**Product:** a pair of five-fingered dexterous robot hands, left and right, each on its own display post

**Who needs it and why**
- A firm that rents robots to laboratories and trade fairs. Visitors pull at the fingers, and customers use the hands on a bench or on an arm.
- The arm's forearm has no room for drives, so everything that moves the hand is in the hand.

**What it must do**
- 20 joints and 15 drives in each hand
- Carry 1 kg on any fingertip pad, for as long as wanted
- Press with 10 N at any fingertip pad for a few seconds
- Close each finger from flat to fist in 2 s, unloaded
- Fan the fingers over at least 35°
- Feel a touch of 0.2 N at the fingertips and palm

**Size and mass**
- At most 280 mm from wrist to middle fingertip, and 115 mm across the palm
- 3,060 g for the pair with posts

**Must fit**
- Wrist: 60 mm forearm; 25 mm spigot, four M4 screws and a 3 mm dowel on a 40 mm circle
- Bench: three M4 bolts on a 105 mm circle
- Supply to each hand: 24 V, 2 A for motors and 0.5 A for logic, with CAN, through an eight-pin M12 plug
- The host's stop cuts motor power; sensing stays alive

**Use**
- Indoors, dry, all day
- No cable outside the hand
- One technician replaces a damaged finger in half a day

**Volume, cost and maker**
- 100 pairs a year
- Build cost up to €9,000 a pair
- Made by a precision machine shop with two fitters; €5,000 in all for moulds and special tools

# The design

**What a kilogram asks of each joint**

I plan finger segments of 45, 28 and 35 mm, with the load 24 mm beyond the last joint. On a straight, level finger, 10 N asks 10 x 97 mm = 0.97 N m of the knuckle and 10 x 52 mm = 0.52 N m of the middle joint, or more if that joint's drive also has to bend the tip. The thumb, with segments of 40, 32 and 35 mm, asks 10 x 96 mm = 0.96 N m of its root. A kilogram asks almost the same, but without end.

**Fifteen motors inside the hand**

The forearm is closed to drives. Motors in the fingers don't fit either: the middle joint's gearmotor is 41 mm long, and even in a hand stretched to 280 mm the first segment has only about 38 mm between its round ends. Cords from the palm would fit, but they stretch, need retensioning between rentals and only pull. I use ball screws and push rods, which work both ways.

The fingers are 18 mm wide at a pitch of 21 mm. Three 10 mm motors abreast under each would make 4 x 31 = 124 mm, over the palm's limit. So two stand side by side, 10.4 mm apart, and the third stands behind them.

**Two motors that share the knuckle**

Each knuckle bends and spreads. With one motor for each movement, the bending motor works alone: 2π x 0.03 N m x 0.8 / 1 mm = 150 N, on a lever of 7.6 mm with the finger straight, gives 1.14 N m. That is too little for a kilogram, which asks 1.22 once the third rod's pull is counted. Instead both rods pull on one cross pin, 4.65 mm to each side of the middle. Together they bend the finger with 2.28 N m while the third rod rests. Against each other they spread it with 0.69 N m, because the controllers hold one rod's push to 80 N, or 120 N for seconds, to spare the upper bearing of its screw.

These motors have 15:1 gears. With 8:1 the knuckle would be faster than its 64°/s, but each rod would pull with only 80 N, and a fanned finger asks 130 N of one.

A steel yoke carries the finger in a double-row bearing. The controllers hold a finger's three rods under 300 N together. At the bearing's edge, 10 mm behind the knuckle pins, this bends the 6 mm journal with 300 x 10 / 21.2 mm³ = 141 MPa, so the yoke is tempered 42CrMo4.

**Getting force past the knuckle to the middle joint**

The third rod ends near the crossing of the knuckle's two axes, so that bending and spreading disturb it less than they would a rod further out. A bell crank and a crossed link carry its pull on. The price is a lever that falls to 2.2 mm in the hook grip. There 10 N on the tip asks 10 x 28 mm about the middle joint and, through the link that folds the tip, almost 10 x 24 mm more: 0.52 N m, or 236 N. A 30:1 gear gives 2π x 0.05 x 0.8 / 1 mm = 251 N. Twice that ratio would halve the speed to 30°/s, and 95° would take over 3 s.

At its current limit this motor pulls 1.4 times as hard, 352 N. Its screw is therefore 4 x 1 with four ball circuits, rated 550 N static. The knuckle screws, which bear 150 x 0.39 / 0.25 = 234 N at their motors' current limit, are 3 x 1 with four circuits, rated 400 N. A second crossed link makes the tip follow, which gives the fourth joint without a drive.

**A thumb that carries its own motors**

The thumb swivels 100° about an axis out of the palm. Rods from the palm would have to cross that swivel, so two 12 mm motors ride on the turning carrier, side by side under a dome. Each drives through 47:13 gears: 0.25 x 3.62 x 0.96 = 0.87 N m. One turns the thumb's root. The other turns a crank, which with a link and an equal lever forms a parallelogram to the next joint, so the two motors share the load on the root.

The swivel has a worm drive of 80:1: 0.036 x 80 x 0.35 = 1.0 N m. A spur train would be more efficient but would need current to hold its place. A pin and two tabs stop the carrier before its leads are wrung.

**Metal where pins are pressed, nylon where hands touch**

Segments, frame, palm plate and drive blocks are milled from 7075. The segments' cheeks are only 1.6 mm thick and hold pressed pins, round which plastic would creep. All ten tips are one part.

The frame has a 4 mm web, with 4 mm ribs between the knuckle bearings and the drive blocks, so that the rods' pull closes on itself there. Bushes are phosphor bronze and run on hardened steel. Spur gears and worm are case-hardened 16MnCr5, and links are cut by laser from 301 spring steel.

Moulds for the six palm shells and covers alone would overrun the €5,000. They are sintered in PA12 without tools, as are the dome and cowls. Only the small rubber pads and lead clips get moulds; the palm pad is cut from sheet.

**Bought parts**

Motors with encoders, ball screws, rod ends, bearings, dowel pins and touch arrays are bought. The motors, screws, rod ends and arrays are ordered to size, and their suppliers must confirm my ratings, and that the knuckle motor with its 15:1 gear keeps to 37 mm.

**Leads that bend with the joints**

Each fingertip's touch lead runs in its finger's channel, held by rubber clips and passing close to each joint pin. The thumb's three leads twist in the hollow centre of its carrier. All reach one driver board, 3 mm behind the frame.

At rated current the motors draw 12 x 0.25 + 2 x 0.15 + 0.21 = 3.5 A at 12 V, or about 1.8 A from the 24 V rail. Logic has a rail of its own, which the stop leaves on.

**Building and opening it**

Each finger is built with its three drives as one module. It goes into the frame from the front and is held by two screws and a circlip. Then come flange, driver board and the palm plate with the finished thumb. The palm shell threads over the thumb, and the back cover closes the hand.

To replace a finger, the fitter takes off the shells, peels off the palm pad, and removes the palm plate and driver board. That is more work than a finger that unplugs, but needs no latch in the load path.

**The stand**

A 60 mm aluminium post carries the supply plug, and its cap copies the forearm's interface. A push of 10 N at the fingertips, 377 mm up, gives 3.8 N m. Hand and stand weigh about 1.7 kg on a foot of 57 mm radius and resist with about 1 N m. Under 3 N tips a free stand, and visitors pull at idle hands too, so it must always be bolted down: to the bench, or to a board clamped on the table.

That board comes in the box with each stand. It is 18 mm birch plywood, 300 x 150 mm, with three M4 tee nuts sunk into its underside on the 105 mm circle, three M4 x 25 screws and two screw clamps. Its long side lies along the table's edge. Clamped 50 mm in from there with 500 N each, it resists with 2 x 500 x 0.05 = 50 N m. The boards weigh 0.55 kg each, which isn't counted in the pair with posts. The model leaves them out.

**Check against the brief**

- *20 joints, 15 drives:* met; 4 x 4 + 4 and 4 x 3 + 3.
- *1 kg on any fingertip pad:* missed in the full hook grip with a straight knuckle, for the reason given under the next point. A straight, level finger has the pull for it. Its knuckle bears 0.95 N m from the load and 0.02 from the finger's own weight. The third rod, which then pulls with about 106 N on a lever of 2.4 mm behind the axis, adds 0.25. That makes 1.22 N m, or 161 N for the two knuckle rods together, just over what 8:1 gears would give. Fanned by 22° it asks far more of one rod: the two rods' levers about the spread axis become 2.9 and 6.8 mm, the third rod adds 0.16 N m there, and one rod must pull with 130 N, the other with 32. The 15:1 gears give 150 N a rod, and with the third rod's 106 N the finger's rods pull with 268 N, under the controllers' 300. The thumb's 0.96 N m is more than the 0.87 of its root drive, but the crank's motor takes over half of it: 0.56 N m, and more for the tip's link, of its rated 0.78. Holding for as long as wanted isn't shown: the heat of stalled motors in the closed hand, and the crank's share at every bend, must be worked out.
- *10 N for seconds:* missed in the full hook grip with a straight knuckle, where a finger can hold just under 9 N. The middle joint needs 236 of an estimated 251 N, a thin margin once its motor is warm and held to its rated current; the supplier must confirm it or a stronger motor widen it. Its rod and the load also bend the knuckle. The other two rods must push back with (236 x 2.6 + 10 x 17) / 7.6 = 103 N together, and the controllers keep a finger's opening push under 90 N. The same limit holds for the kilogram. A straight finger has the pull: even fanned, 10 N asks 133 of a rod's 150 N. The controllers, which know the push only from the motors' current, must allow 120 N, once the screws' upper bearings, which take it, are recalculated and if need be exchanged.
- *Fist in 2 s:* met; the middle joint's 95° at 60°/s takes 1.6 s, the knuckle's 90° at 64°/s 1.4 s.
- *Fan of 35°:* met; 44° between the outer fingers.
- *Touch of 0.2 N:* to be tested. The arrays start at 0.1 N, but 2.4 mm of rubber covers those in the tips.
- *Length and width:* met; 247 of 280 mm, and 100 of 115 mm across the palm with the thumb's collar.
- *3,060 g:* missed. Two hands of about 1,400 g and two stands of 335 g make 3,470 g. The twelve screw drives weigh about 475 g a hand. I see no cheap cure and ask the buyer: may the pair weigh 410 g more?
- *Wrist and bench:* met; a 25 mm recess, four M4 threads and a 3 mm dowel hole on 40 mm, in a palm 60.6 mm wide at the wrist, and three 4.5 mm holes on 105 mm in the foot.
- *Supply:* at rated current the motors take 1.8 of 2 A. At their current limits all motors together would take about 2.6 A, so the controllers keep the rail under 1.8 A; to be tested. The logic's converter gives 6.6 W, about 0.3 of 0.5 A. Both rails can thus put 2.1 A on the plug's one ground pin, rated 2 A. A free pin must share it, which the model lacks.
- *Stop with live sensing:* provided by the two rails; to be tested.
- *No cable outside the hand:* met, though the touch leads lie in open channels at the finger joints.
- *Indoor use all day:* to be tested. Apart from the shields of some bearings nothing is sealed, so dust and spills can get in.
- *Finger replaced in half a day:* to be tested.
- *Visitors' pulls:* not shown; what the links, gear teeth and thumb's worm bear must be calculated.
- *100 pairs a year and the tooling limit:* served by milling, sintering and small pad moulds; not costed.
- *€9,000 a pair:* not costed; quotes for parts, moulds and fitting must settle this and the tooling. Tool-free shells and parts shared between digits and hands serve it.

Some weak spots stay open. A sideways kilogram on a straight finger asks 0.95 N m, and the spread is rated for 0.69, held down by the push allowed on the screws' upper bearings. Software alone keeps the digits off each other; what breaks if it fails has to be worked out. The cowls thin to about 0.44 mm in places; sintered PA12 commonly needs 0.7 mm or more, so they must be thickened there.

There are no brakes, so a stop can drop what the fingers hold. That also helps to free a hand from the fingers, but not from the thumb's swivel, whose worm locks itself: it needs a release, which isn't in the model yet. The half millimetre between the thumb's motors and the dome is too little for brakes. So the manual opens with a warning, and a label glued to each back cover repeats it: "No brakes. A stop drops the load. Keep out from under it." A risk assessment must show whether that is enough.

Release waits for all that is left open above, and first for these two:

1. Recalculate the screws' upper bearings, and if need be exchange them: for 120 N of opening push on a finger, and for the 0.95 / (2 x 0.00465) = 102 N with which one rod must push under a sideways kilogram. Check them also for the 80 N, or 120 N for seconds, that one rod may push already: a finger's 90 N put only 45 N on each bearing, and the spread's 0.69 N m rests on the 80. The model that follows doesn't have this yet.
2. Get the buyer's answer on mass.

design.py (build123d, millimetres) builds the pieces and their assembly, and ends with product, the parts list, where each made piece names the folder of its shop programs. Its other words: bodies: what moves as one, the first standing still; joins: how the copies of a body hold; joints: a tree, each at 0 in the pose drawn; stops: copies that meet at the end of a range; loops: pins that close a linkage; couples: gears, screws, belts and cables; followers: pushed along until they touch; order: each copy with the way it comes from, and how far; show: about six seconds of the product at work; yearly: how many are made in a year; spec: the ratings, loads, sizes and flows of such a product; drives: what moves each axis; tools: tool points with their payload; harnesses: wires and cables with their ends, holds and runs, cut to length; tolerances: datums, sizes and fits that matter, by piece. Part 1 of 4:

FILE: design.py
"""A left and a right five-fingered robot hand on display posts: 20 joints and 15 drives each."""

import cmath
import math
from collections import defaultdict
from functools import cache
from itertools import pairwise

from build123d import *


# Finger segments: z runs along the finger from its joint, +y is its back, x the joint's axis
FINGER_W = 18
BACK_Y, CROWN, EDGE_R = 9, 1.4, 2.5
BELLY_Y = -7
ROOF_Y = 7
SEAM_GAP, SEAM_R = 0.3, 1.2
FIRST_L, MIDDLE_L, TIP_L = 45, 28, 35
METACARPAL_L, THUMB_L = 40, 32
CHANNEL_W, FORK_W, FORK_R = 9, 14.5, 6.7
SOCKET_W, CHEEK_R, RECESS_R = 14.8, 6.5, 6.8
SOCKET_L, LEVER_SOCKET_L, KNUCKLE_SOCKET_L = 8.5, 9.3, 22
HUB_R, NOTCH_R, CORNER_R = 3.5, 2, 1.7
ROOT_R, RING_R, RING_W, RING_DEPTH = 5.8, 4.2, 1.2, 0.3
CROSS_LUG_R, ROOF_START = 2.8, 4
TIP_ROWS = [(9, 18, 9), (19, 17.1, 8.1), (27, 15.4, 6.2), (32.5, 11.7, 3.2), (TIP_L, 6.5, 0)]  # z, width, back
TIP_BELLY_Y, TIP_CHANNEL_L = -4, 17
PAD_T, PAD_W, PAD_RIB = 2, 17, 0.8
FIRST_PAD, MIDDLE_PAD = (17.5, 34.5), (9.5, 19.5)  # from, to
TIP_PAD_T = 3.2
TOUCH_W, TOUCH_L, TOUCH_T, TOUCH_Z = 10, 17, 0.8, 12
CLIP_W, CLIP_L, LEAD_D = 3.2, 4, 1.5
BUSH_D, BUSH_PRESS, KNUCKLE_PIN_L = 4.5, 0.03, 5
BUSH_FLANGE, BUSH_RECESS, BUSH_PROUD = 5.2, (5.3, 0.5), 0.1
JOINT_PIN, LINK_PIN = 3, 2  # h6 and m6
RUNNING, PRESS, TIGHT = 0.03, 0.02, 0.01  # play on a pin; interference, and that of link pins and bearings

# Finger linkage: points are y + z * 1j in the segment that carries them
CRANK_PIVOT = -8 + 8.5j
LINK_ARM, ROD_ARM, CRANK_START, CRANK_OPEN = 12.5, 12, 64, 80
CRANK_R, CRANK_HUB_R, CRANK_HUB_W, CRANK_W, CRANK_STEP = 2.2, 2.7, 3.8, 7.4, 7
LEVER, THUMB_LEVER, TIP_LEVER = (cmath.rect(r, math.radians(a)) for r, a in ((6, 122), (7, 125), (5.1, 160)))
ANCHOR, THUMB_ANCHOR = (cmath.rect(4.5, math.radians(a)) for a in (68, 80))
CRANK_SLOTS = [(45, 6.6), (-135, 3.6)]  # the way in which the link's and the rod's clevis open, and their floors
LINK_T, LINK_GAP, LINK_EYE_R, LINK_W = 1.9, 2.1, 1.9, 2.4
LINK_SLEEVE, SLEEVED_EYE_R = (3, 3.5), 2.3  # seat and shoulder
YOKE_R, YOKE_BASE, YOKE_H, YOKE_EAR, YOKE_STEP, YOKE_COLLAR = 4.2, (7, 8.9, 9.6), 7, 8.5, 14, 8.4
YOKE_FLARE = (1, -2)  # how far the fork widens for the PIP rod, and from where
SPREAD_BEARING, SPREAD_BEARING_Y = (6, 17, 9), 10  # 30/6-2Z
KEEPER_D, KEEPER_L, KEEPER_THREAD, KEEPER_HEAD = 2.5, 5, 5.5, (4.7, 1.4)  # ISO 7380
KEEPER_WASHER = (2.7, 6, 0.5)  # ISO 7089; it laps the outer rings of two spread bearings
CLIP_GROOVE, CLIP_SLOT, CLIP_T, CLIP_EDGE = 5.7, 0.8, 0.7, 0.5  # DIN 471 6 x 0.7
MAGNET, MAGNET_ROOM = (2.5, 1), 3.6

# Screw drives, in the frame of the knuckle above them
ROD_L, ROD_X, ROD_Y, CROSS_BALL_X, PIP_ROD_Y = 22, 5.2, -7, 4.65, -1
BALL, CROSS_BALL = (LINK_PIN, 4.4, 2.8, 4.6), (JOINT_PIN, 5.6, 3.5, 5.4)  # bore, ball, neck, width
EYE_R, CROSS_EYE_R, EYE_W = 3.1, 3.5, 1.8
CLEVIS_GAP = BALL[3] + 0.1
SLEEVE_D, SLEEVE_L = 3, 6
SCREW_OFFSET, GUIDE_OFFSET = 5.5, 12.5  # from the rod's lower ball
SLIDER_W, SLIDER_TOP, SLIDER_H, SLIDER_END, LUG_R = 8.4, -3.5, 7, 3.3, 2.5
GUIDE_D, GUIDE_L, GUIDE_TOP, GUIDE_BUSH_D, GUIDE_BUSH_L = 4, 40, -13, 5, 12
STAY_Z, STAY_T, STAY_R, STAY_EYE_R, STAY_BORE = -15.2, 1.9, 3.5, 1.4, 1.65
SCREW_D, SCREW_COLLAR, SCREW_TIP, LEAD, NUT_D, NUT_FLANGE, FINE = 3, (4.2, 0.5), 1.6, 1, 6, 8, 0.5
PIP_SCREW_D, PIP_NUT_D, PIP_NUT_FLANGE = 4, 7, 8.6  # the PIP drive pulls with 250 N, a knuckle drive with 150 N
NUT_BOSS_W, NUT_BOSS_L = 9.4, 6  # the PIP slider is wider round its nut
SCREW_BEARING, THRUST_BEARING, BLOCK_WEB = (3, 8, 3), (3, 8, 3.5), 1.2  # 693 and F3-8M
SCREW_JOURNAL = SCREW_BEARING[2] + BLOCK_WEB + THRUST_BEARING[2]
BLOCK_TOP, BLOCK_H, BLOCK_W, BLOCK_Y = -43, 15, 20.8, (-23, 15)
PIP_RISE, BLOCK_STEPS, BLOCK_WAIST = 5, (-3.8, -2), (5.6, -7.2, 7)  # the longer PIP motor stands higher
WEB_HOLE, WEB_RELIEF, BUSH_ROOM = 3.4, (6.5, 0.3), (5.1, 3.6)
BLOCK_SCREW_X, PLATE_SCREW_DROP = 6.5, 3.5
COUPLING_D, COUPLING_L, COUPLING_SLOT = 5.5, 4.6, 1.8
MOTOR_D, MOTOR_NOSE, NOSE_L, TANG, TANG_PLAY = 10, 9, 2.5, 1.2, 0.05
MOTOR_L = {"Knuckle motor": 37, "PIP motor": 41}
DRIVE_SPOTS = [Pos(-ROD_X, ROD_Y) * Rot(0, 0, 180), Pos(ROD_X, ROD_Y) * Rot(0, 0, 180), Pos(0, PIP_ROD_Y, PIP_RISE)]
DRIVE_UNITS = [  # motor, screw, nut, slider, upper rod end
    *[("Knuckle motor", "Ball screw", "Ball nut", "Slider", "Cross rod end")] * 2,
    ("PIP motor", "Short ball screw", "PIP ball nut", "PIP slider", "Rod end"),
]

SPREAD_MAX, SPREAD_STOP, MCP_MAX, PIP_MAX, DIP_FOLD = 22, 23, 90, 95, 94
THUMB_MCP_MAX, CMC_MAX, BASE_RANGE = 110, 50, (80, 180)
MCP_POSE, PIP_POSE = 57, 74
THUMB_POSE = {-1: (120, 2, 42), 1: (108, 12, 16)}  # left, right: base (from outward), CMC, MCP

# Thumb: origin where base and CMC axes cross, z along the base axis, x along the CMC axis
THUMB_OFFSET = 10
MODULE, PINION_Z, WHEEL_Z, SHIFT, BACKLASH, PINION_NECK = 0.5, 13, 47, 0.3, 0.04, 5.4
GEAR_X, CMC_GEAR_X, GEAR_W, GEAR_HUB, DOG = 11.1, 17, 3.3, 12.4, 7.5j
THUMB_CRANK, CRANK_HUB, CMC_BOSS = abs(THUMB_LEVER), 5, 5.4  # crank, link and lever make a parallelogram
PINION_HUB, PINION_BUSH_D, PILLAR_X, PILLAR_T, PILLAR_R, PILLAR_WEB = 4.5, 5.5, 14.7, 2, 4, -12.9
AXLE_BEARING, AXLE_L = (4, 8, 3), 28  # MR84ZZ
AXLE_FLANGE, AXLE_SPACER, AXLE_PLAY = (9.2, 0.6), (4.1, 5.2), 0.05  # the flange of an MF84ZZ; the spacer's bore and outside; end play
BASE_BEARING, BASE_BEARING_Z = (35, 47, 7), -32.3  # 6807ZZ
UPRIGHT_X, UPRIGHT_RIM = (-2.3, 20.7), 2
THUMB_MOTOR_D, THUMB_MOTOR_L, THUMB_NOSE, THUMB_TANG, THUMB_SHAFT_L, TANG_SLOT = 12, 32, 8, 2, 6.3, 3.7
TANG_SOCKET, TANG_PILOT, TANG_MOUTH = 3.2, 4.4, 3.4  # depths of the long pinion's socket and of its pilot hole, which takes the chips; lead-in
MOTOR_WALL_X, MOTOR_WALL_T, MOTOR_WALL_R, MOTOR_WALL_Y, THUMB_MOTOR_Y = 7.7, 3.2, 5.5, 15.3, 8
CLAMP_Y, CLAMP_SLIT, CLAMP_THREAD, TIE_GROOVE = 13.6, 0.5, 10.6, (6.6, 30, 1.2)
CRANK_RELIEF = [(5.8, -8), (4.6, -8.6), (3.3, -9.2)]  # half width and floor of the steps in the motor wall
STOP_R, STOP_ANGLE, STOP_PIN_L, STOP_W, OVERTRAVEL = 20.5, 85, 6, 3, 2
THUMB_MOTOR_Z = -math.sqrt((MODULE * (PINION_Z + WHEEL_Z) / 2) ** 2 - THUMB_MOTOR_Y**2)
DECK_D, DECK_Z, DECK_T, DECK_WEB, DECK_FLAT, DECK_HOLE, SHOULDER_D, SPIGOT_BORE = 56, -19, 4, 3, 26, 15, 38, 24
WORM_D, WORM_L, WORM_WHEEL_Z, WORM_WHEEL_W, WORM_Z, WORM_SPAN = 6, 11, 80, 3, -37.2, 24
WORM_ANGLE = math.degrees(math.asin(MODULE / WORM_D))
WORM_LEAD = math.pi * MODULE / math.cos(math.radians(WORM_ANGLE))
WORM_CENTRES = WORM_D / 2 + WORM_WHEEL_Z * WORM_LEAD / math.tau
WORM_SPACER_L, WORM_TAIL, THROAT_R = 3.2, 2.9, 3.3
WORM_MOTOR_FACE = WORM_SPAN / 2 + AXLE_BEARING[2] + WORM_SPACER_L + RUNNING + NOSE_L  # the motor seats on its shoulder and leaves the bearings end play
WHEEL_PCD, RETAINER_PCD, HOUSING_D, HOUSING_BORE, RETAINER_T = 30, 52, 57, 44, 1.9
SKIRT_R, RIDGE_R, DOME_R, DOME_WALL, RIDGE_Z = 30, 29, 27.5, 1.5, (-9, -4.5)
COWL_TIERS = [(22, 21, 18.6, 1.2), (26.5, 19.3, 16.8, 1.2), (33, 17.5, 15, 5)]  # top, radius inboard and outboard, edge radius
COWL_CENTRES, COWL_RIM_Z = (-1, 9), 11
SHUTTER_R, SHUTTER_ANGLE, SHUTTER_SCREW_Z, COWL_SCREW_Z = (23.3, 24.3), 78, 18, 22
LEAF_R, LEAF_ANGLE, LEAF_LAG, LEAF_LIP, LEAF_PLAY = (24.7, 25.6), 103, 25, 1, 0.2

# Palm of the right hand: origin in the middle of the wrist seam, +x toward the thumb, -y out of the palm
PITCH_X, KNUCKLE_Y, KNUCKLE_Z = 21, 12, (132, 135, 139, 136)
FINGERS = {name: ((k - 1.5) * PITCH_X, z) for k, (name, z) in enumerate(zip(("little", "ring", "middle", "index"), KNUCKLE_Z))}
THUMB_X, THUMB_Y, THUMB_Z = 20, -53, 75
PALM_ROWS = [  # z, little side, thumb side, front, back, fullness in front and behind
    (0, -30.3, 30.3, -30.3, 30.3, 2, 2),
    (10, -33.5, 32, -31.7, 31, 2, 2.1),
    (22, -39, 36, -33, 32, 2.2, 2.6),
    (36, -44, 42, -34.5, 33, 2.4, 3.4),
    (50, -46, 45.5, -35, 33, 2.7, 4),
    (66, -47, 46.5, -34, 33, 3, 4),
    (84, -47, 46.5, -33, 33, 3.6, 4),
    (102, -47, 46.5, -33, 33, 4, 4),
    (120, -46.5, 46, -33, 33, 4, 4),
]
WALL, SHELL_GAP, HOOD_Y = 1.6, 0.3, 21.6
PARTING_Y, PARTING_Z = (14, -9), (24, 50)  # on the little finger's side and the thumb's; where it leaves the middle
FACE_Y, LEDGE_Z, LEDGE_R = -17, 71, 9
COLLAR_R, COLLAR_Y = 33, -32
BOX_W, BOX_Y, BOX_BOTTOM, BOX_TOPS = 89, (18, 40), 14, (142, 152, 146)
SHELL_SCREW_Z, SIDE_SCREW_Z = 7, 108
WARNING_LABEL, LABEL_Z = (50, 25, 0.2), 90  # on the back cover: a stop drops what the hand holds
WINDOW_W, WINDOW_Z = 85, 81
PLATE_Y, PLATE_TOP, LEAD_SLOT_X = (-15, KNUCKLE_Y + BLOCK_Y[0]), 115.5, -24
COVER_SCREWS = [(-33, 112), (34, 112)]
PALM_PAD_T, PALM_TOUCH = 1.5, (-36, -12, 90, 108)
FRAME_Y = (23, KNUCKLE_Y + BLOCK_Y[1], KNUCKLE_Y + SPREAD_BEARING_Y + SPREAD_BEARING[2])  # ribs, face, back
BRIDGE_Y, SADDLE_Y, SADDLE_W, SPREAD_BOSS = 21.2, 19.6, 13, 10
FRAME_W, LEG_X, HORN_Z, FRAME_SCREW_X, PLATE_SCREW_X = 83, (21, 27), 20, 12.5, 22.5
HORN_DROP, LEDGE_H, SPREAD_LIP, WORM_BOSS, MOTOR_RELIEF = 4, 1, 14.5, 6.3, 13
RIB_W, RIB_X = 2.4, (4.6, 16.4, 39.8)
FRAME_WINDOWS = [(-17.5, -9.5, 52, 74), (9.5, 17.5, 52, 78), (-32, -21, 65, 73), (21, 32, 65, 76), (-28, -18, 101, 119), (18, 28, 101, 119)]
BACK_SCREWS = [(s * 37, z) for s in (-1, 1) for z in (62, 116)]
KEEPER_SCREWS = [(-PITCH_X, sum(KNUCKLE_Z[:2]) / 2), (PITCH_X, sum(KNUCKLE_Z[2:]) / 2)]
BOARD_SCREWS = [(s * x, z) for s in (-1, 1) for x, z in ((24, 36), (13.5, 108))]
BOARD_GAP, BOARD_T, BOARD_W, BOARD_Z, BOARD_NOTCH = 3, 1.2, 78, (22, 40, 138, 143), 4.2
LEAD_NOTCH_X, LEAD_NOTCH_Z, BACK_SCREW_Y = 21, BACK_SCREWS[1][1], BOX_Y[1] - 0.5
TOUCH_SOCKETS = {"little": (-28, 103), "ring": (-20, 103), "middle": (20, 103), "index": (28, 103), "thumb": (31, 43.5), "palm": (-31, 35.5)}
SOCKET_COLUMNS, SOCKET_ROWS = (-15, -5, 5, 15), (42.75, 37.5, 32.25, 27)
THUMB_SOCKETS = [(SOCKET_COLUMNS[0], SOCKET_ROWS[3]), (SOCKET_COLUMNS[3], SOCKET_ROWS[3]), (31.5, 38)]
SUPPLY_SOCKET_Z, WRIST_SOCKET_Y = 57, 9

# Wrist and post
HAND_X, SEAM_Z, POST_D = 101, 130, 60
FLANGE_D, FLANGE_H, FLANGE_FLOOR, FLANGE_BORE, CABLE_HOLE = 56, 24, 11, 40, 22
PILOT_D, PILOT_H, WRIST_PCD, WRIST_THREAD, WRIST_DOWEL = 25, 2.5, 40, 7.1, 3
WRIST_BOARD_D, WRIST_BOARD_PCD, WRIST_BOARD_ROOM = 39, 32, (27, 3.5)  # the room clears the sockets' pins
POST_BORE, POST_SEAT, PLUG_H, POST_SCREW_ANGLES, SOCKET_Z = 54.8, 55.6, 10, (0, 90, 180), 36
CAP_RECESS = (32, 7)  # room for fingers at the plug
FLANGE_NOTCH, FLANGE_STEP = (-1, 13), 11.5
FOOT_D, FOOT_T = 114, 8
FOOT_WEB, FOOT_BORE, FOOT_PCD, FOOT_BOLTS = 3, 44, 105, (90, 210, 330)

# Reamed and bored press fits
JOINT_HOLE, AXLE_HOLE, GUIDE_HOLE, DOWEL_HOLE = (d - PRESS for d in (JOINT_PIN, AXLE_BEARING[0], GUIDE_D, WRIST_DOWEL))
LINK_HOLE, AXLE_SEAT, SPREAD_SEAT = (d - TIGHT for d in (LINK_PIN, AXLE_BEARING[1], SPREAD_BEARING[1]))
BONDED_HOLE = LINK_PIN + RUNNING  # hardening moves a gear's pin hole, so the pin is set in retaining compound
THRUST_SEAT = THRUST_BEARING[1] + 0.1  # the journal centres a thrust bearing
BASE_SEAT, SCREW_SEAT = BASE_BEARING[1], SCREW_BEARING[1]  # J7: the thin rings keep their play; the retainer or the screw's collar holds them


MIN_Z = (Align.CENTER, Align.CENTER, Align.MIN)
MAX_Z = (Align.CENTER, Align.CENTER, Align.MAX)


def polar(radius, degrees):
    return cmath.rect(radius, math.radians(degrees))


def bearing_of(point):
    return math.degrees(cmath.phase(point))


def xy(point):
    return point.real, point.imag


def meet(a, ra, b, rb, side):
    """Where the circles about a and b cross, left (1) or right (-1) of the way from a to b."""
    d = abs(b - a)
    along = (ra**2 - rb**2 + d**2) / (2 * d)
    return a + (b - a) / d * complex(along, side * math.sqrt(ra**2 - along**2))


PIP_LINK_L = round(abs(FIRST_L * 1j + LEVER - CRANK_PIVOT - polar(LINK_ARM, CRANK_START)), 1)
DIP_LINK_L = round(abs(MIDDLE_L * 1j + TIP_LEVER - ANCHOR), 2)
IP_LINK_L = round(abs(THUMB_L * 1j + TIP_LEVER - THUMB_ANCHOR), 2)
THUMB_LINK_L = METACARPAL_L
CRANK_ENDS = (complex(LINK_ARM), polar(ROD_ARM, -CRANK_OPEN))


def patch(x0, x1, y0, y1, radius=0):
    """A rectangle between its edges."""
    with BuildSketch() as sketch:
        with Locations(((x0 + x1) / 2, (y0 + y1) / 2)):
            RectangleRounded(x1 - x0, y1 - y0, radius) if radius else Rectangle(x1 - x0, y1 - y0)
    return sketch.sketch


def belt(a, ra, b, rb):
    """Two circles and what lies between their common tangents."""
    lean = math.degrees(math.acos((ra - rb) / abs(b - a)))
    left, right = (polar(1, bearing_of(b - a) + s * lean) for s in (1, -1))
    ahead = (b - a) / abs(b - a)
    with BuildSketch() as sketch:
        with BuildLine():
            Line(xy(a + ra * right), xy(b + rb * right))
            ThreePointArc(xy(b + rb * right), xy(b + rb * ahead), xy(b + rb * left))
            Line(xy(b + rb * left), xy(a + ra * left))
            ThreePointArc(xy(a + ra * left), xy(a - ra * ahead), xy(a + ra * right))
        make_face()
    return sketch.sketch


def outline(*corners):
    """A polygon through (x, y) or (x, y, radius), anticlockwise."""
    with BuildSketch() as sketch:
        Polygon(*[c[:2] for c in corners], align=None)
        for x, y, radius in (c for c in corners if len(c) == 3):
            fillet(sketch.vertices().sort_by_distance((x, y, 0))[0], radius)
    return sketch.sketch


def turned(*profile):
    """A round body about z from its half section (diameter, z)."""
    with BuildPart() as body:
        with BuildSketch(Plane.XZ):
            Polygon(*[(d / 2, z) for d, z in profile], align=None)
        revolve(axis=Axis.Z)
    return body.part


def drill(spots, way, d, depth, sink=0):
    """Holes from spots along way; sink is the diameter of a 90 degree countersink or lead-in."""
    mouth = [(sink, 0), (d, (sink - d) / 2)] if sink else [(d, 0)]
    tool = turned((0, 0), *mouth, (d, depth), (0, depth))
    return [Plane(spot, z_dir=way) * tool for spot in spots]


def bush(bore, d, length):
    """A plain sleeve with a lead-in at its top."""
    return turned((bore, 0), (d, 0), (d, length - 0.2), (d - 0.2, length), (bore, length))


PITCH = {1.6: 0.35, 2: 0.4, 2.5: 0.45, 3: 0.5, 4: 0.7, NUT_D: FINE, PIP_NUT_D: FINE}


def tap(spots, way, d, depth):
    """Blind threads, drilled three pitches deeper."""
    core, floor = d - PITCH[d], depth + 3 * PITCH[d]
    tool = turned((0, 0), (d, 0), (d, depth), (core, depth), (core, floor), (0, floor + 0.18 * core))
    return [Plane(spot, z_dir=way) * tool for spot in spots]


def pin_holes(*holes):
    """Holes (point, d) right through along x."""
    with BuildPart() as pins:
        with BuildSketch(Plane.YZ):
            for point, d in holes:
                with Locations(xy(point)):
                    Circle(d / 2)
        extrude(amount=FINGER_W, both=True)
    return pins.part


# ---------------------------------------------------------------- fingers


def crowned(width=FINGER_W, back=BACK_Y, belly=BELLY_Y):
    """A segment's section: flat sides under a crowned back."""
    edge = back - CROWN * width / FINGER_W
    with BuildSketch() as section:
        with BuildLine():
            Polyline((-width / 2, edge), (-width / 2, belly), (width / 2, belly), (width / 2, edge))
            ThreePointArc((width / 2, edge), (0, back), (-width / 2, edge))
        make_face()
        fillet(section.vertices().group_by(Axis.Y)[-1], EDGE_R)
    return section.sketch


def channel(socket_l, end):
    """The room for links and wires, open to the belly, and wider where it takes the fork before it."""
    wide, narrow = SOCKET_W / 2, CHANNEL_W / 2
    half = [(wide, -10), (wide, socket_l, CORNER_R), (narrow, socket_l), (narrow, end, CORNER_R)]
    with BuildPart() as room:
        with BuildSketch(Plane.XZ.offset(-ROOF_Y)):
            add(outline(*half, *[(-c[0], *c[1:]) for c in reversed(half)]))
        extrude(amount=FINGER_W)
    return room.part


def fork_cuts(length, fold):
    """What is cut from a segment's far end to leave the fork round which the next one folds."""
    notch = polar(HUB_R + NOTCH_R, 170 + fold)
    out, away = polar(1, 180 + fold), polar(12, 90 + fold)
    nose = polar(FORK_R, 90)
    flank = polar(HUB_R, 90 + math.degrees(math.acos(HUB_R / FORK_R)))
    throat, heel = notch * HUB_R / abs(notch), notch + NOTCH_R * out
    seam = complex(math.sqrt(RECESS_R**2 - SEAM_GAP**2), -SEAM_GAP)
    cove = cmath.rect(FORK_R + SEAM_R, math.asin((SEAM_R - SEAM_GAP) / (FORK_R + SEAM_R)))
    brow = cove * FORK_R / abs(cove)
    side = Plane.YZ.shift_origin((0, 0, length))
    with BuildPart() as cuts:
        with BuildSketch(side):
            with BuildLine():
                Polyline((cove.real, -SEAM_GAP), (15, -SEAM_GAP), (15, 10), (-15, 10), xy(heel + away), xy(heel))
                ThreePointArc(xy(heel), xy(notch + NOTCH_R), xy(throat))
                ThreePointArc(xy(throat), (-HUB_R, 0), xy(flank))
                Line(xy(flank), xy(nose))
                ThreePointArc(xy(nose), xy(polar(FORK_R, 45)), xy(brow))
                RadiusArc(xy(brow), (cove.real, -SEAM_GAP), -SEAM_R)
            make_face()
        extrude(amount=FINGER_W, both=True)
        for s in (-1, 1):
            with BuildSketch(side.offset(s * FORK_W / 2)):
                with BuildLine():
                    Polyline(xy(seam), (15, -SEAM_GAP), (15, 10), (-15, 10), xy(heel + away), xy(heel), xy(polar(RECESS_R, 190 + fold)))
                    ThreePointArc(xy(polar(RECESS_R, 190 + fold)), xy(polar(RECESS_R, -30)), xy(seam))
                make_face()
            extrude(amount=3, dir=(s, 0, 0))
            add(drill([(s * FORK_W / 2, 0, length)], (-s, 0, 0), *BUSH_RECESS))
        add(pin_holes((length * 1j, BUSH_D)))
    return cuts.part


def cheek_outline(length):
    """The side of a segment that starts with two round cheeks."""
    cove = cmath.rect(CHEEK_R + SEAM_R, math.asin((SEAM_GAP - SEAM_R) / (CHEEK_R + SEAM_R)))
    brow = cove * CHEEK_R / abs(cove)
    with BuildSketch() as side:
        with BuildLine():
            Polyline((cove.real, SEAM_GAP), (BACK_Y + 1, SEAM_GAP), (BACK_Y + 1, length), (BELLY_Y, length), (BELLY_Y, 1.5), (-CHEEK_R, 0))
            ThreePointArc((-CHEEK_R, 0), (0, -CHEEK_R), xy(brow))
            RadiusArc(xy(brow), (cove.real, SEAM_GAP), SEAM_R)
        make_face()
    return side.sketch


@cache
def make_first_segment():
    top = FIRST_L + FORK_R + 1
    with BuildPart() as segment:
        with BuildSketch(Plane.XY.offset(-ROOT_R - 1)):
            add(crowned(belly=CRANK_PIVOT.real - CROSS_LUG_R - 1))
        extrude(amount=ROOT_R + 1 + top)
        with BuildSketch(Plane.YZ) as side:
            add(outline((0, 0), (ROOT_R, 0), (ROOT_R, ROOF_START, SEAM_R), (BACK_Y + 1, ROOF_START), (BACK_Y + 1, top), (BELLY_Y, top), (BELLY_Y, CRANK_PIVOT.imag)))
            add(belt(0j, CROSS_LUG_R, CRANK_PIVOT, CROSS_LUG_R))
            Circle(ROOT_R)
            fillet([side.vertices().sort_by_distance((*spot, 0))[0] for spot in ((-ROOT_R, 1.5), (BELLY_Y, CRANK_PIVOT.imag + CROSS_LUG_R))], CORNER_R)
        extrude(amount=FINGER_W, both=True, mode=Mode.INTERSECT)
        add(fork_cuts(FIRST_L, PIP_MAX), mode=Mode.SUBTRACT)
        add(channel(KNUCKLE_SOCKET_L, FIRST_L + 12), mode=Mode.SUBTRACT)
        add(pin_holes((0j, BUSH_D), (CRANK_PIVOT, JOINT_HOLE), (FIRST_L * 1j + ANCHOR, LINK_HOLE)), mode=Mode.SUBTRACT)
        for s in (-1, 1):
            with BuildSketch(Plane.YZ.offset(s * FINGER_W / 2)):
                Circle(RING_R + RING_W / 2)
                Circle(RING_R - RING_W / 2, mode=Mode.SUBTRACT)
            extrude(amount=-s * RING_DEPTH, mode=Mode.SUBTRACT)
    return segment.part


def middle_segment(length, lever):
    with BuildPart() as segment:
        with BuildSketch(Plane.XY.offset(-CHEEK_R)):
            add(crowned(belly=BELLY_Y - 1))
        extrude(amount=CHEEK_R + length + FORK_R + 1)
        with BuildSketch(Plane.YZ):
            add(cheek_outline(length + FORK_R + 1))
        extrude(amount=FINGER_W, both=True, mode=Mode.INTERSECT)
        add(fork_cuts(length, DIP_FOLD), mode=Mode.SUBTRACT)
        add(channel(LEVER_SOCKET_L, length + 12), mode=Mode.SUBTRACT)
        add(pin_holes((0j, JOINT_HOLE), (lever, LINK_HOLE)), mode=Mode.SUBTRACT)
    return segment.part


@cache
def make_middle_segment():
    return middle_segment(MIDDLE_L, LEVER)


@cache
def make_thumb_segment():
    return middle_segment(THUMB_L, THUMB_LEVER)


@cache
def make_tip_segment():
    step = TIP_ROWS[0][0]
    with BuildPart() as segment:
        with BuildSketch(Plane.XY.offset(-CHEEK_R)):
            add(crowned(belly=BELLY_Y - 1))
        extrude(amount=CHEEK_R + step)
        with BuildSketch(Plane.YZ):
            add(cheek_outline(step))
        extrude(amount=FINGER_W, both=True, mode=Mode.INTERSECT)
        for z, width, back in TIP_ROWS:
            with BuildSketch(Plane.XY.offset(z)):
                add(crowned(width, back, TIP_BELLY_Y))
        loft()
        add(channel(SOCKET_L, TIP_CHANNEL_L), mode=Mode.SUBTRACT)
        add(pin_holes((0j, JOINT_HOLE), (TIP_LEVER, LINK_HOLE)), mode=Mode.SUBTRACT)
    return segment.part


def segment_pad(start, end):
    """Closes a segment's channel; its rib sits between the walls."""
    with BuildPart() as pad:
        with BuildSketch():
            add(patch(-PAD_W / 2, PAD_W / 2, start, end, 2.5))
        extrude(amount=PAD_T)
        fillet(pad.edges().group_by(Axis.Z)[-1], 1.5)
        with BuildSketch():
            add(patch(0.2 - CHANNEL_W / 2, CHANNEL_W / 2 - 0.2, start + 1, end - 1, 1))
        extrude(amount=-PAD_RIB)
    return pad.part


@cache
def make_first_pad():
    return segment_pad(*FIRST_PAD)


@cache
def make_middle_pad():
    return segment_pad(*MIDDLE_PAD)


@cache
def make_tip_pad():
    start, nose = TIP_ROWS[0][0] + SEAM_GAP, 6.5
    with BuildPart() as pad:
        with BuildSketch():
            add(outline((-PAD_W / 2, start, 3), (PAD_W / 2, start, 3), (nose, TIP_L - 0.5, 6), (-nose, TIP_L - 0.5, 6)))
        extrude(amount=TIP_PAD_T)
        fillet(pad.edges().group_by(Axis.Z)[-1], 2.6)
        with BuildSketch():
            add(patch(-TOUCH_W / 2 - 0.2, TOUCH_W / 2 + 0.2, TOUCH_Z - 0.2, TOUCH_Z + TOUCH_L + 0.2, 2.2))
        extrude(amount=TOUCH_T, mode=Mode.SUBTRACT)
    return pad.part


@cache
def make_lead_clip():
    """Glued to a channel's wall; the touch lead is pressed in from the belly."""
    with BuildPart() as clip:
        with BuildSketch():
            Rectangle(CLIP_W, CLIP_L)
            Circle(LEAD_D / 2, mode=Mode.SUBTRACT)
            add(outline((-0.4, 0), (-0.6, -CLIP_L / 2), (0.6, -CLIP_L / 2), (0.4, 0)), mode=Mode.SUBTRACT)
        extrude(amount=CLIP_L / 2, both=True)
    return clip.part


def flat_link(length):
    """The first eye takes a sleeve, which keeps the link in the middle of the finger."""
    with BuildPart() as link:
        with BuildSketch():
            add(patch(0, length, -LINK_W / 2, LINK_W / 2))
            for x, eye, bore in ((0, SLEEVED_EYE_R, LINK_SLEEVE[0]), (length, LINK_EYE_R, LINK_PIN + RUNNING)):
                with Locations((x, 0)):
                    Circle(eye)
                    Circle(bore / 2, mode=Mode.SUBTRACT)
        extrude(amount=LINK_T / 2, both=True)
    return link.part


@cache
def make_pip_link():
    return flat_link(PIP_LINK_L)


@cache
def make_dip_link():
    return flat_link(DIP_LINK_L)


@cache
def make_ip_link():
    return flat_link(IP_LINK_L)


@cache
def make_thumb_link():
    return flat_link(THUMB_LINK_L)


def link_sleeve(room):
    """Pressed into a link's eye up to its shoulder; it fills the room between two walls."""
    bore, seat, shoulder, half = LINK_PIN + RUNNING, LINK_SLEEVE[0] + PRESS, LINK_SLEEVE[1], room / 2 - 0.05
    return turned((bore, -half), (shoulder, -half), (shoulder, -LINK_T / 2), (seat, -LINK_T / 2), (seat, half - 0.3), (seat - 0.2, half), (bore, half))


@cache
def make_link_spacer():
    return link_sleeve(CHANNEL_W)


@cache
def make_lever_sleeve():
    return link_sleeve(SOCKET_W)


@cache
def make_knuckle_bush():
    return bush(JOINT_PIN + RUNNING, BUSH_D + BUSH_PRESS, (FINGER_W - SOCKET_W) / 2)


JOINT_BUSH_L = (FORK_W - CHANNEL_W) / 2 - BUSH_RECESS[1]


@cache
def make_joint_bush():
    """Its flange stops it in the fork and takes the side thrust of the next segment."""
    bore, d, face = JOINT_PIN + RUNNING, BUSH_D + PRESS, -BUSH_RECESS[1] - BUSH_PROUD
    return turned((bore, face), (BUSH_FLANGE, face), (BUSH_FLANGE, 0), (d, 0), (d, JOINT_BUSH_L - 0.3), (d - 0.3, JOINT_BUSH_L), (bore, JOINT_BUSH_L))


@cache
def make_bell_crank():
    with BuildPart() as crank:
        with BuildSketch(Plane.YZ) as arms:
            add(belt(0j, CRANK_HUB_R, CRANK_ENDS[0], CRANK_R))
            add(belt(CRANK_ENDS[0], CRANK_R, CRANK_ENDS[1], CRANK_R))
            fillet(arms.vertices().sort_by_distance((CRANK_STEP, -CRANK_R, 0))[0], NOTCH_R)
        extrude(amount=CRANK_W / 2, both=True)
        for s in (-1, 1):  # the hub is narrow, between the two rod ends
            with BuildSketch(Plane.YZ.offset(s * CRANK_HUB_W / 2)):
                Circle(CRANK_STEP)
            extrude(amount=s * CRANK_W, mode=Mode.SUBTRACT)
        for (opening, floor), gap in zip(CRANK_SLOTS, (LINK_GAP, CLEVIS_GAP)):
            with BuildSketch(Plane.YZ):
                add(patch(floor, 2 * ROD_ARM, -2 * ROD_ARM, 2 * ROD_ARM), rotation=opening)
            extrude(amount=gap / 2, both=True, mode=Mode.SUBTRACT)
        add(pin_holes((0j, JOINT_PIN + RUNNING), *[(end, LINK_HOLE) for end in CRANK_ENDS]), mode=Mode.SUBTRACT)
    return crank.part


def yoke_journal():
    """From the collar, over the circlip's groove, into the magnet's pocket, whose wide mouth keeps the steel off the poles."""
    d, _, width = SPREAD_BEARING
    groove, pocket = SPREAD_BEARING_Y + width, MAGNET[0] + 0.1
    end = groove + CLIP_SLOT + CLIP_EDGE
    seat = [(YOKE_STEP, YOKE_BASE[1]), (YOKE_STEP, YOKE_BASE[2]), (YOKE_COLLAR, YOKE_BASE[2]), (YOKE_COLLAR, SPREAD_BEARING_Y), (d, SPREAD_BEARING_Y), (d, groove), (CLIP_GROOVE, groove)]
    return seat + [(CLIP_GROOVE, groove + CLIP_SLOT), (d, groove + CLIP_SLOT), (d, end - 0.3), (d - 0.6, end), (MAGNET_ROOM, end), (MAGNET_ROOM, end - 0.6), (pocket, end - 0.6), (pocket, end - MAGNET[1])]


@cache
def make_yoke():
    """Its ears come down on the frame's saddle at each end of the spread."""
    journal, front, half = yoke_journal(), YOKE_BASE[0], YOKE_H / 2
    gap = [(CHANNEL_W / 2 + YOKE_FLARE[0], -YOKE_R - 0.2), (CHANNEL_W / 2, YOKE_FLARE[1]), (CHANNEL_W / 2, YOKE_H)]
    with BuildPart() as yoke:
        add(turned((0, YOKE_BASE[1]), *journal, (0, journal[-1][1])), rotation=(-90, 0, 0))
        fillet(yoke.edges().filter_by(GeomType.CIRCLE).group_by(Axis.Y)[2].sort_by(SortBy.RADIUS)[0], 0.25)
        with Locations([(0, 0, s * YOKE_H) for s in (-1, 1)]):
            Box(YOKE_STEP, 2 * SPREAD_BEARING_Y, YOKE_H, mode=Mode.SUBTRACT)
        with BuildSketch(Plane.YZ):
            Circle(YOKE_R)
            add(outline((0, -YOKE_R), (front - 1, -half), (front, -half), (front, half), (front - 1, half), (0, YOKE_R)))
        extrude(amount=FORK_W / 2, both=True)
        with BuildSketch(Plane.XZ):
            add(outline(*gap, *[(-x, z) for x, z in reversed(gap)]))
        extrude(amount=front, both=True, mode=Mode.SUBTRACT)
        extrude(patch(-YOKE_EAR, YOKE_EAR, front, YOKE_BASE[1]), half, both=True)
        add(pin_holes((0j, JOINT_HOLE)), mode=Mode.SUBTRACT)
    return yoke.part


# ---------------------------------------------------------------- screw drives


def drive_points(offset, z):
    return [(spot * Pos(0, offset, z)).position for spot in DRIVE_SPOTS]


@cache
def make_drive_block():
    """Each screw's web lies between a radial bearing above and a thrust bearing below."""
    (front, back), (upper, lower), (waist, *waist_y) = BLOCK_Y, BLOCK_STEPS, BLOCK_WAIST
    above, below = (drive_points(SCREW_OFFSET, z) for z in (0, -BLOCK_H))
    with BuildPart() as block:
        with BuildSketch(Plane.YZ):
            add(outline((front, -BLOCK_H), (lower, -BLOCK_H), (lower, PIP_RISE - BLOCK_H), (back, PIP_RISE - BLOCK_H), (back, PIP_RISE), (upper, PIP_RISE), (upper, 0), (front, 0)))
        extrude(amount=BLOCK_W / 2, both=True)
        with BuildSketch():
            add(patch(waist, BLOCK_W, *waist_y, 3.3))
            mirror(about=Plane.YZ)
        extrude(amount=BLOCK_H, both=True, mode=Mode.SUBTRACT)
        for d, depth in ((SCREW_SEAT, SCREW_BEARING[2]), (WEB_RELIEF[0], SCREW_BEARING[2] + WEB_RELIEF[1]), (WEB_HOLE, BLOCK_H)):
            add(drill(above, (0, 0, -1), d, depth, d + 0.6), mode=Mode.SUBTRACT)
        for d, depth in ((THRUST_SEAT, BLOCK_H - SCREW_BEARING[2] - BLOCK_WEB), (MOTOR_NOSE - FINE, NOSE_L + 2), (MOTOR_NOSE, NOSE_L + 0.8)):
            add(drill(below, (0, 0, 1), d, depth, d + 0.3), mode=Mode.SUBTRACT)
        add(drill(drive_points(GUIDE_OFFSET, 0), (0, 0, -1), GUIDE_HOLE, BLOCK_H), mode=Mode.SUBTRACT)
        add(drill(drive_points(GUIDE_OFFSET, 0), (0, 0, -1), *BUSH_ROOM), mode=Mode.SUBTRACT)
        add(tap([(s * BLOCK_SCREW_X, back, PIP_RISE - BLOCK_H / 2) for s in (-1, 1)], (0, -1, 0), 3, 6), mode=Mode.SUBTRACT)
        add(tap([(0, front, -PLATE_SCREW_DROP)], (0, 1, 0), 2.5, 5), mode=Mode.SUBTRACT)
    return block.part


def nut_slider(nut_d, width):
    """Takes a ball nut by its fine thread; width is that round the nut, while clevis and tail stay narrow."""
    bottom = SLIDER_TOP - SLIDER_H
    with BuildPart() as slider:
        with BuildSketch(Plane.YZ):
            add(outline((-LUG_R, 0), (-LUG_R, bottom), (GUIDE_OFFSET + SLIDER_END, bottom), (GUIDE_OFFSET + SLIDER_END, SLIDER_TOP), (LUG_R, SLIDER_TOP, 1.25), (LUG_R, 0)))
            Circle(LUG_R)
        extrude(amount=SLIDER_W / 2, both=True)
        with Locations((0, SCREW_OFFSET, bottom)):
            Box(width, NUT_BOSS_L, SLIDER_H, align=MIN_Z)
        with Locations((0, 0, SLIDER_TOP)):
            Box(CLEVIS_GAP, 10, 10, align=MIN_Z, mode=Mode.SUBTRACT)
        add(tap([(0, SCREW_OFFSET, bottom)], (0, 0, 1), nut_d, SLIDER_H + 1), mode=Mode.SUBTRACT)
        add(drill([(0, GUIDE_OFFSET, bottom)], (0, 0, 1), GUIDE_BUSH_D, SLIDER_H), mode=Mode.SUBTRACT)
        add(pin_holes((0j, LINK_HOLE)), mode=Mode.SUBTRACT)
    return slider.part


@cache
def make_slider():
    return nut_slider(NUT_D, SLIDER_W)


@cache
def make_pip_slider():
    return nut_slider(PIP_NUT_D, NUT_BOSS_W)


@cache
def make_coupling():
    """Screws against the ball screw's journal and bears on the thrust bearing; the slot takes the motor's tang."""
    with BuildPart() as coupling:
        add(turned((2, 0), (2, -COUPLING_L), (COUPLING_D, -COUPLING_L), (COUPLING_D, -0.2), (COUPLING_D - 0.4, 0)))
        with Locations((0, 0, -COUPLING_L)):
            Box(TANG + TANG_PLAY, 2 * COUPLING_D, COUPLING_SLOT, align=MIN_Z, mode=Mode.SUBTRACT)
    return coupling.part


@cache
def make_guide_bush():
    """Longer than the slider, against cocking; its thinner end leads it in, and dips into the block."""
    bore, seat, skirt = GUIDE_D + RUNNING, GUIDE_BUSH_D + PRESS, GUIDE_BUSH_D - 0.2
    return turned((bore, 0), (seat, 0), (seat, SLIDER_H), (skirt, SLIDER_H + 0.3), (skirt, GUIDE_BUSH_L), (bore, GUIDE_BUSH_L))


@cache
def make_screw_stay():
    """Pressed on the guide's top, it bears the tip of the screw. That of the PIP drive leans on the frame."""
    reach = GUIDE_OFFSET - SCREW_OFFSET
    with BuildPart() as stay:
        with BuildSketch():
            add(belt(0j, STAY_R, -reach * 1j, STAY_EYE_R))
            Circle(GUIDE_HOLE / 2, mode=Mode.SUBTRACT)
            with Locations((0, -reach)):
                Circle(STAY_BORE / 2, mode=Mode.SUBTRACT)
        extrude(amount=STAY_T)
    return stay.part


@cache
def make_rod_sleeve():
    return turned((2, 0), (SLEEVE_D, 0), (SLEEVE_D, SLEEVE_L), (2, SLEEVE_L))


# ---------------------------------------------------------------- thumb


def mirrored(part):
    with BuildPart() as other:
        add(part)
        mirror(about=Plane.YZ, mode=Mode.REPLACE)
    return other.part


def ring_of(d, z, angles=(45, 135, 225, 315)):
    return [(*xy(polar(d / 2, a)), z) for a in angles]


def gear_outline(teeth, shift=0, helix=0):
    """Involute teeth of 20 degrees, the first one on +x."""
    slant = math.cos(math.radians(helix))
    pressure = math.atan(math.tan(math.radians(20)) / slant)
    pitch = MODULE * teeth / 2 / slant
    base, tip, root = pitch * math.cos(pressure), pitch + MODULE * (1 + shift), pitch - MODULE * (1.25 - shift)
    on_base = (math.pi / 2 + 2 * shift * math.tan(math.radians(20))) / teeth - BACKLASH / 2 / pitch + math.tan(pressure) - pressure

    def half(radius):
        roll = math.acos(min(1, base / radius))
        return math.degrees(on_base - math.tan(roll) + roll)

    with BuildSketch() as wheel:
        with BuildLine():
            for k in range(teeth):
                before, after = ([xy(polar(r, k * 360 / teeth + s * half(r))) for r in (root, (root + tip) / 2, tip)] for s in (-1, 1))
                ThreePointArc(*before)
                Line(before[2], after[2])
                ThreePointArc(*reversed(after))
                Line(after[0], xy(polar(root, (k + 1) * 360 / teeth - half(root))))
        make_face()
    return wheel.sketch


def tang_outline(play=0):
    """The hole for a 3 mm shaft with two flats."""
    flat = (THUMB_TANG + play) / 2
    side = [(flat, -1.14), (flat, 1.14), (0.55, 1.42), (0, 1.53), (-0.55, 1.42)]
    return side + [(-x, -y) for x, y in side]


PINION_L = PILLAR_X + PILLAR_T - GEAR_X


@cache
def make_pinion():
    """Its hub runs in the carrier's pillar, close beside the teeth."""
    hub = PINION_HUB - RUNNING
    with BuildPart() as pinion:
        extrude(gear_outline(PINION_Z, SHIFT), GEAR_W, dir=(0, 0, 1))
        add(turned((0, 0), (hub, 0), (hub, PINION_L - 0.2), (hub - 0.4, PINION_L), (0, PINION_L)))
        extrude(outline(*tang_outline()), PINION_L, dir=(0, 0, 1), mode=Mode.SUBTRACT)
    return pinion.part


@cache
def make_pinion_bush():
    return bush(PINION_HUB, PINION_BUSH_D + PRESS, PILLAR_T)


def long_pinion_blank():
    teeth, end = CMC_GEAR_X - GEAR_X, UPRIGHT_X[1] + AXLE_BEARING[2] - GEAR_X
    d, shoulder = JOINT_PIN, end - JOINT_BUSH_L - 0.05
    return [(PINION_NECK, 0), (PINION_NECK, teeth), (4, teeth), (4, shoulder), (d, shoulder), (d, end - 0.3), (d - 0.6, end)]


@cache
def make_long_pinion():
    """Reaches past the crank wheel to the CMC gear; its socket centres it on the motor's tang, and its journal runs in a bush."""
    blank = long_pinion_blank()
    with BuildPart() as pinion:
        add(turned((0, 0), *blank, (0, blank[-1][1])))
        with BuildSketch(Plane.XY.offset(CMC_GEAR_X - GEAR_X)):
            add(gear_outline(PINION_Z, SHIFT))
        extrude(amount=GEAR_W)
        add(drill([(0, 0, 0)], (0, 0, 1), THUMB_TANG, TANG_PILOT, TANG_MOUTH), mode=Mode.SUBTRACT)
        extrude(outline(*tang_outline(TANG_PLAY)), TANG_SOCKET, dir=(0, 0, 1), mode=Mode.SUBTRACT)
    return pinion.part


CMC_BOSS_END = UPRIGHT_X[1] - CMC_GEAR_X
CRANK_HUB_L = GEAR_X - THUMB_OFFSET + CHANNEL_W / 2 - 0.1


@cache
def make_cmc_gear():
    """Lies against the metacarpal and drives it by a pin."""
    with BuildPart() as gear:
        extrude(gear_outline(WHEEL_Z, -SHIFT), GEAR_W, dir=(0, 0, 1))
        Cylinder(CMC_BOSS / 2, CMC_BOSS_END, align=MIN_Z)
        add(drill([(0, 0, 0)], (0, 0, 1), AXLE_HOLE, CMC_BOSS_END), mode=Mode.SUBTRACT)
        add(drill([(abs(DOG), 0, 0)], (0, 0, 1), BONDED_HOLE, GEAR_W), mode=Mode.SUBTRACT)
    return gear.part


@cache
def make_crank_wheel():
    with BuildPart() as wheel:
        extrude(gear_outline(WHEEL_Z, -SHIFT), GEAR_W, dir=(0, 0, 1))
        add(drill([(0, 0, GEAR_W)], (0, 0, -1), CRANK_HUB, 20), mode=Mode.SUBTRACT)
        add(drill([(THUMB_CRANK, 0, GEAR_W)], (0, 0, -1), BONDED_HOLE, 20), mode=Mode.SUBTRACT)
    return wheel.part


@cache
def make_crank_bush():
    return bush(AXLE_BEARING[0] + RUNNING, CRANK_HUB + PRESS, CRANK_HUB_L + GEAR_W)


AXLE_FLANGE_X = (UPRIGHT_X[0] + AXLE_BEARING[2] + AXLE_FLANGE[1], UPRIGHT_X[1])  # the faces of the axle's bearings, between which the thumb is held
AXLE_FLANGE_Z = -AXLE_FLANGE[0] / 2 - 0.4


@cache
def make_axle_spacer():
    """Takes the thumb's side thrust from the metacarpal to the inboard bearing."""
    (bore, d), length = AXLE_SPACER, 2 * THUMB_OFFSET - CMC_GEAR_X - AXLE_FLANGE_X[0] - AXLE_PLAY
    return turned((bore, 0), (d, 0), (d, length), (bore, length))


WORM_TIP, WORM_ROOT, WORM_COLLAR = WORM_D + 2 * MODULE, WORM_D - 2.5 * MODULE, 4.9
WORM_GAP = WORM_LEAD / 2 + BACKLASH - 2.5 * MODULE * math.tan(math.radians(20))  # the groove's width at its root


def worm_blank():
    """From the far journal to the slotted end."""
    d, _, width = AXLE_BEARING
    half = [(WORM_TIP, WORM_L / 2), (WORM_ROOT - 0.15, WORM_L / 2), (WORM_ROOT - 0.15, WORM_SPAN / 2 - 2), (WORM_COLLAR, WORM_SPAN / 2 - 2), (WORM_COLLAR, WORM_SPAN / 2), (d, WORM_SPAN / 2)]
    return [(d, -WORM_SPAN / 2 - width), *[(a, -z) for a, z in reversed(half)], *half, (d, WORM_SPAN / 2 + width + WORM_TAIL)]

@cache
def make_worm():
    blank, rise = worm_blank(), 1.4
    flare = WORM_GAP / 2 + rise * math.tan(math.radians(20))
    with BuildPart() as groove:
        with BuildLine() as path:
            Helix(WORM_LEAD, WORM_LEAD, WORM_D / 2)
        with BuildSketch(Plane.XZ):
            add(outline((WORM_ROOT / 2, -WORM_GAP / 2), (WORM_ROOT / 2 + rise, -flare), (WORM_ROOT / 2 + rise, flare), (WORM_ROOT / 2, WORM_GAP / 2)))
        sweep(path=path.line, is_frenet=True)
    with BuildPart() as worm:
        add(turned((0, blank[0][1]), *blank, (0, blank[-1][1])))
        for k in range(-5, 5):
            with Locations((0, 0, k * WORM_LEAD)):
                add(groove.part, mode=Mode.SUBTRACT)
        with Locations((0, 0, blank[-1][1])):
            Box(THUMB_TANG + TANG_PLAY, 10, TANG_SLOT, align=MAX_Z, mode=Mode.SUBTRACT)
    return worm.part


WHEEL_RIM_TOP = BASE_BEARING_Z - WORM_Z


def throat(z):
    """How far the wheel's teeth rise round the worm, at z from their middle."""
    return THROAT_R - math.sqrt(THROAT_R**2 - z**2)


@cache
def make_worm_wheel():
    """Throated, for line contact. Its rim centres it on the carrier and clamps the bearing's inner ring."""
    half = WORM_WHEEL_W / 2
    twist = math.degrees(half * math.tan(math.radians(WORM_ANGLE)) / (WORM_CENTRES - WORM_D / 2))
    with BuildPart() as wheel:
        loft([Pos(0, 0, s * half) * Rot(0, 0, s * twist) * gear_outline(WORM_WHEEL_Z, throat(s * half) / MODULE, WORM_ANGLE) for s in (-1, 0, 1)])
        add(turned((BASE_BEARING[0] + 0.04, half), (SHOULDER_D, half), (SHOULDER_D, WHEEL_RIM_TOP), (BASE_BEARING[0] + 0.04, WHEEL_RIM_TOP)))
        Cylinder(SPIGOT_BORE / 2, 2 * WORM_WHEEL_W, mode=Mode.SUBTRACT)
        add(drill(ring_of(WHEEL_PCD, -half), (0, 0, 1), 2.2, WORM_WHEEL_W, 4.48), mode=Mode.SUBTRACT)
    return wheel.part


@cache
def make_worm_spacer():
    d = AXLE_BEARING[1] - 0.06
    return turned((6.3, 0), (d, 0), (d, WORM_SPACER_L), (6.3, WORM_SPACER_L))


SPIGOT_END = WORM_Z + WORM_WHEEL_W / 2 + 0.1
DECK_UNDER, BEARING_TOP = DECK_Z - DECK_T, BASE_BEARING_Z + BASE_BEARING[2]
CLAMP_SCREWS = [(MOTOR_WALL_X + MOTOR_WALL_T / 2, s * CLAMP_Y, THUMB_MOTOR_Z + MOTOR_WALL_R) for s in (1, -1)]


def carrier_outside():
    d = BASE_BEARING[0]
    return [(d - 1, SPIGOT_END), (d, SPIGOT_END + 0.5), (d, BEARING_TOP), (SHOULDER_D, BEARING_TOP), (SHOULDER_D, DECK_UNDER), (DECK_D, DECK_UNDER), (DECK_D, DECK_Z)]


@cache
def make_left_carrier():
    motors = [complex(s * THUMB_MOTOR_Y, THUMB_MOTOR_Z) for s in (-1, 1)]
    window = THUMB_MOTOR_Z - DECK_Z
    boss, lug, reach = AXLE_BEARING[1] / 2 + UPRIGHT_RIM, PILLAR_R, THUMB_MOTOR_Y + window + UPRIGHT_RIM
    with BuildPart() as carrier:
        add(turned(*carrier_outside(), (DECK_HOLE, DECK_Z), (DECK_HOLE, DECK_Z - DECK_WEB), (SPIGOT_BORE, DECK_Z - DECK_WEB), (SPIGOT_BORE, SPIGOT_END)))
        Box(2 * DECK_FLAT, 100, 100, mode=Mode.INTERSECT)
        with BuildSketch(Plane.YZ.offset(UPRIGHT_X[0])):  # the inboard upright arches over both motors
            for centre in motors:
                add(belt(0j, boss, centre, window + UPRIGHT_RIM))
            add(patch(-reach, reach, DECK_Z, THUMB_MOTOR_Z))
            add(patch(-reach, reach, 2 * DECK_Z, DECK_Z), mode=Mode.SUBTRACT)
            add(belt(motors[0], window - 0.1, motors[1], window - 0.1), mode=Mode.SUBTRACT)
        extrude(amount=AXLE_BEARING[2])
        with BuildSketch(Plane.YZ.offset(UPRIGHT_X[1])):  # the outboard one bears the long pinion too
            for centre in motors:
                add(belt(0j, boss, centre, lug))
            add(patch(-THUMB_MOTOR_Y - lug, THUMB_MOTOR_Y + lug, DECK_Z, THUMB_MOTOR_Z))
            add(patch(-lug, lug, THUMB_MOTOR_Z, 0))
            with Locations(xy(motors[1])):
                Circle(BUSH_D / 2, mode=Mode.SUBTRACT)
        extrude(amount=AXLE_BEARING[2])
        with BuildSketch(Plane.YZ.offset(UPRIGHT_X[1])):  # the seat of the bearing's flange
            add(patch(-reach, reach, AXLE_FLANGE_Z, boss + 1))
        extrude(amount=AXLE_FLANGE[1], mode=Mode.SUBTRACT)
        near, far = (s * PILLAR_R - THUMB_MOTOR_Y for s in (-1, 1))
        with BuildSketch(Plane.YZ.offset(PILLAR_X)):  # the pillar for the short pinion, and its web
            add(patch(near, far, DECK_Z, THUMB_MOTOR_Z + PILLAR_R))
        extrude(amount=PILLAR_T)
        with BuildSketch(Plane.XY.offset(DECK_Z)):
            add(outline((PILLAR_X, near), (UPRIGHT_X[1] + 1, near), (UPRIGHT_X[1] + 1, 0), (UPRIGHT_X[1], 0), (UPRIGHT_X[1], far, 3.2), (PILLAR_X, far)))
        extrude(amount=PILLAR_WEB - DECK_Z)
        for x, d in ((PILLAR_X, PINION_BUSH_D), (PILLAR_X + PILLAR_T, PINION_BUSH_D + 0.5)):
            add(drill([(x, *xy(motors[0]))], (1, 0, 0), d, 10), mode=Mode.SUBTRACT)
        with BuildSketch(Plane.YZ.offset(MOTOR_WALL_X)):  # slit at both ends, it clamps the motors' noses
            add(patch(-MOTOR_WALL_Y, MOTOR_WALL_Y, DECK_Z, THUMB_MOTOR_Z + MOTOR_WALL_R))
            with Locations([xy(centre) for centre in motors]):
                Circle(THUMB_NOSE / 2, mode=Mode.SUBTRACT)
            with Locations([(s * CLAMP_Y, THUMB_MOTOR_Z) for s in (-1, 1)]):
                Rectangle(THUMB_NOSE, CLAMP_SLIT, mode=Mode.SUBTRACT)
            for half, floor in CRANK_RELIEF:
                add(patch(-half, half, floor, 0), mode=Mode.SUBTRACT)
        extrude(amount=MOTOR_WALL_T)
        add(drill(CLAMP_SCREWS, (0, 0, -1), 1.7, MOTOR_WALL_R), mode=Mode.SUBTRACT)
        add(tap(CLAMP_SCREWS, (0, 0, -1), 1.6, CLAMP_THREAD), mode=Mode.SUBTRACT)
        with BuildSketch(Plane.XY.offset(DECK_Z)):  # the leads' ties pass under the motors here
            add(patch(UPRIGHT_X[0] - TIE_GROOVE[0], UPRIGHT_X[0], -TIE_GROOVE[1] / 2, TIE_GROOVE[1] / 2, 3.2))
        extrude(amount=-TIE_GROOVE[2], mode=Mode.SUBTRACT)
        for s in (-1, 1):
            add(tap([(s * DECK_FLAT, 0, DECK_Z - DECK_T / 2)], (-s, 0, 0), 2, 5), mode=Mode.SUBTRACT)
        Cylinder(AXLE_SEAT / 2, 2 * DECK_FLAT, rotation=(0, 90, 0), mode=Mode.SUBTRACT)
        add(drill([(0, 0, DECK_Z)], (0, 0, 1), DECK_HOLE, 1), mode=Mode.SUBTRACT)
        add(drill([(*xy(polar(STOP_R, STOP_ANGLE)), DECK_Z)], (0, 0, -1), LINK_HOLE, DECK_T), mode=Mode.SUBTRACT)
        add(tap(ring_of(WHEEL_PCD, SPIGOT_END), (0, 0, 1), 2, 5), mode=Mode.SUBTRACT)
    return carrier.part


@cache
def make_right_carrier():
    return mirrored(make_left_carrier())


@cache
def make_retainer():
    """Clamps the bearing's outer ring; its two tabs stop the carrier's pin before the leads are wrung."""
    apart = (BASE_RANGE[1] - BASE_RANGE[0]) / 2 + OVERTRAVEL + math.degrees(math.asin((LINK_PIN + STOP_W) / 2 / STOP_R))
    with BuildPart() as ring:
        with BuildSketch():
            Circle(HOUSING_D / 2 + 1)
            Circle(HOUSING_BORE / 2, mode=Mode.SUBTRACT)
            for s in (-1, 1):
                add(patch(STOP_R - 0.7, STOP_R + 3, -STOP_W / 2, STOP_W / 2), rotation=45 + s * apart)
        extrude(amount=RETAINER_T)
        add(drill(ring_of(RETAINER_PCD, RETAINER_T), (0, 0, -1), 2.2, RETAINER_T, 4.48), mode=Mode.SUBTRACT)
    return ring.part
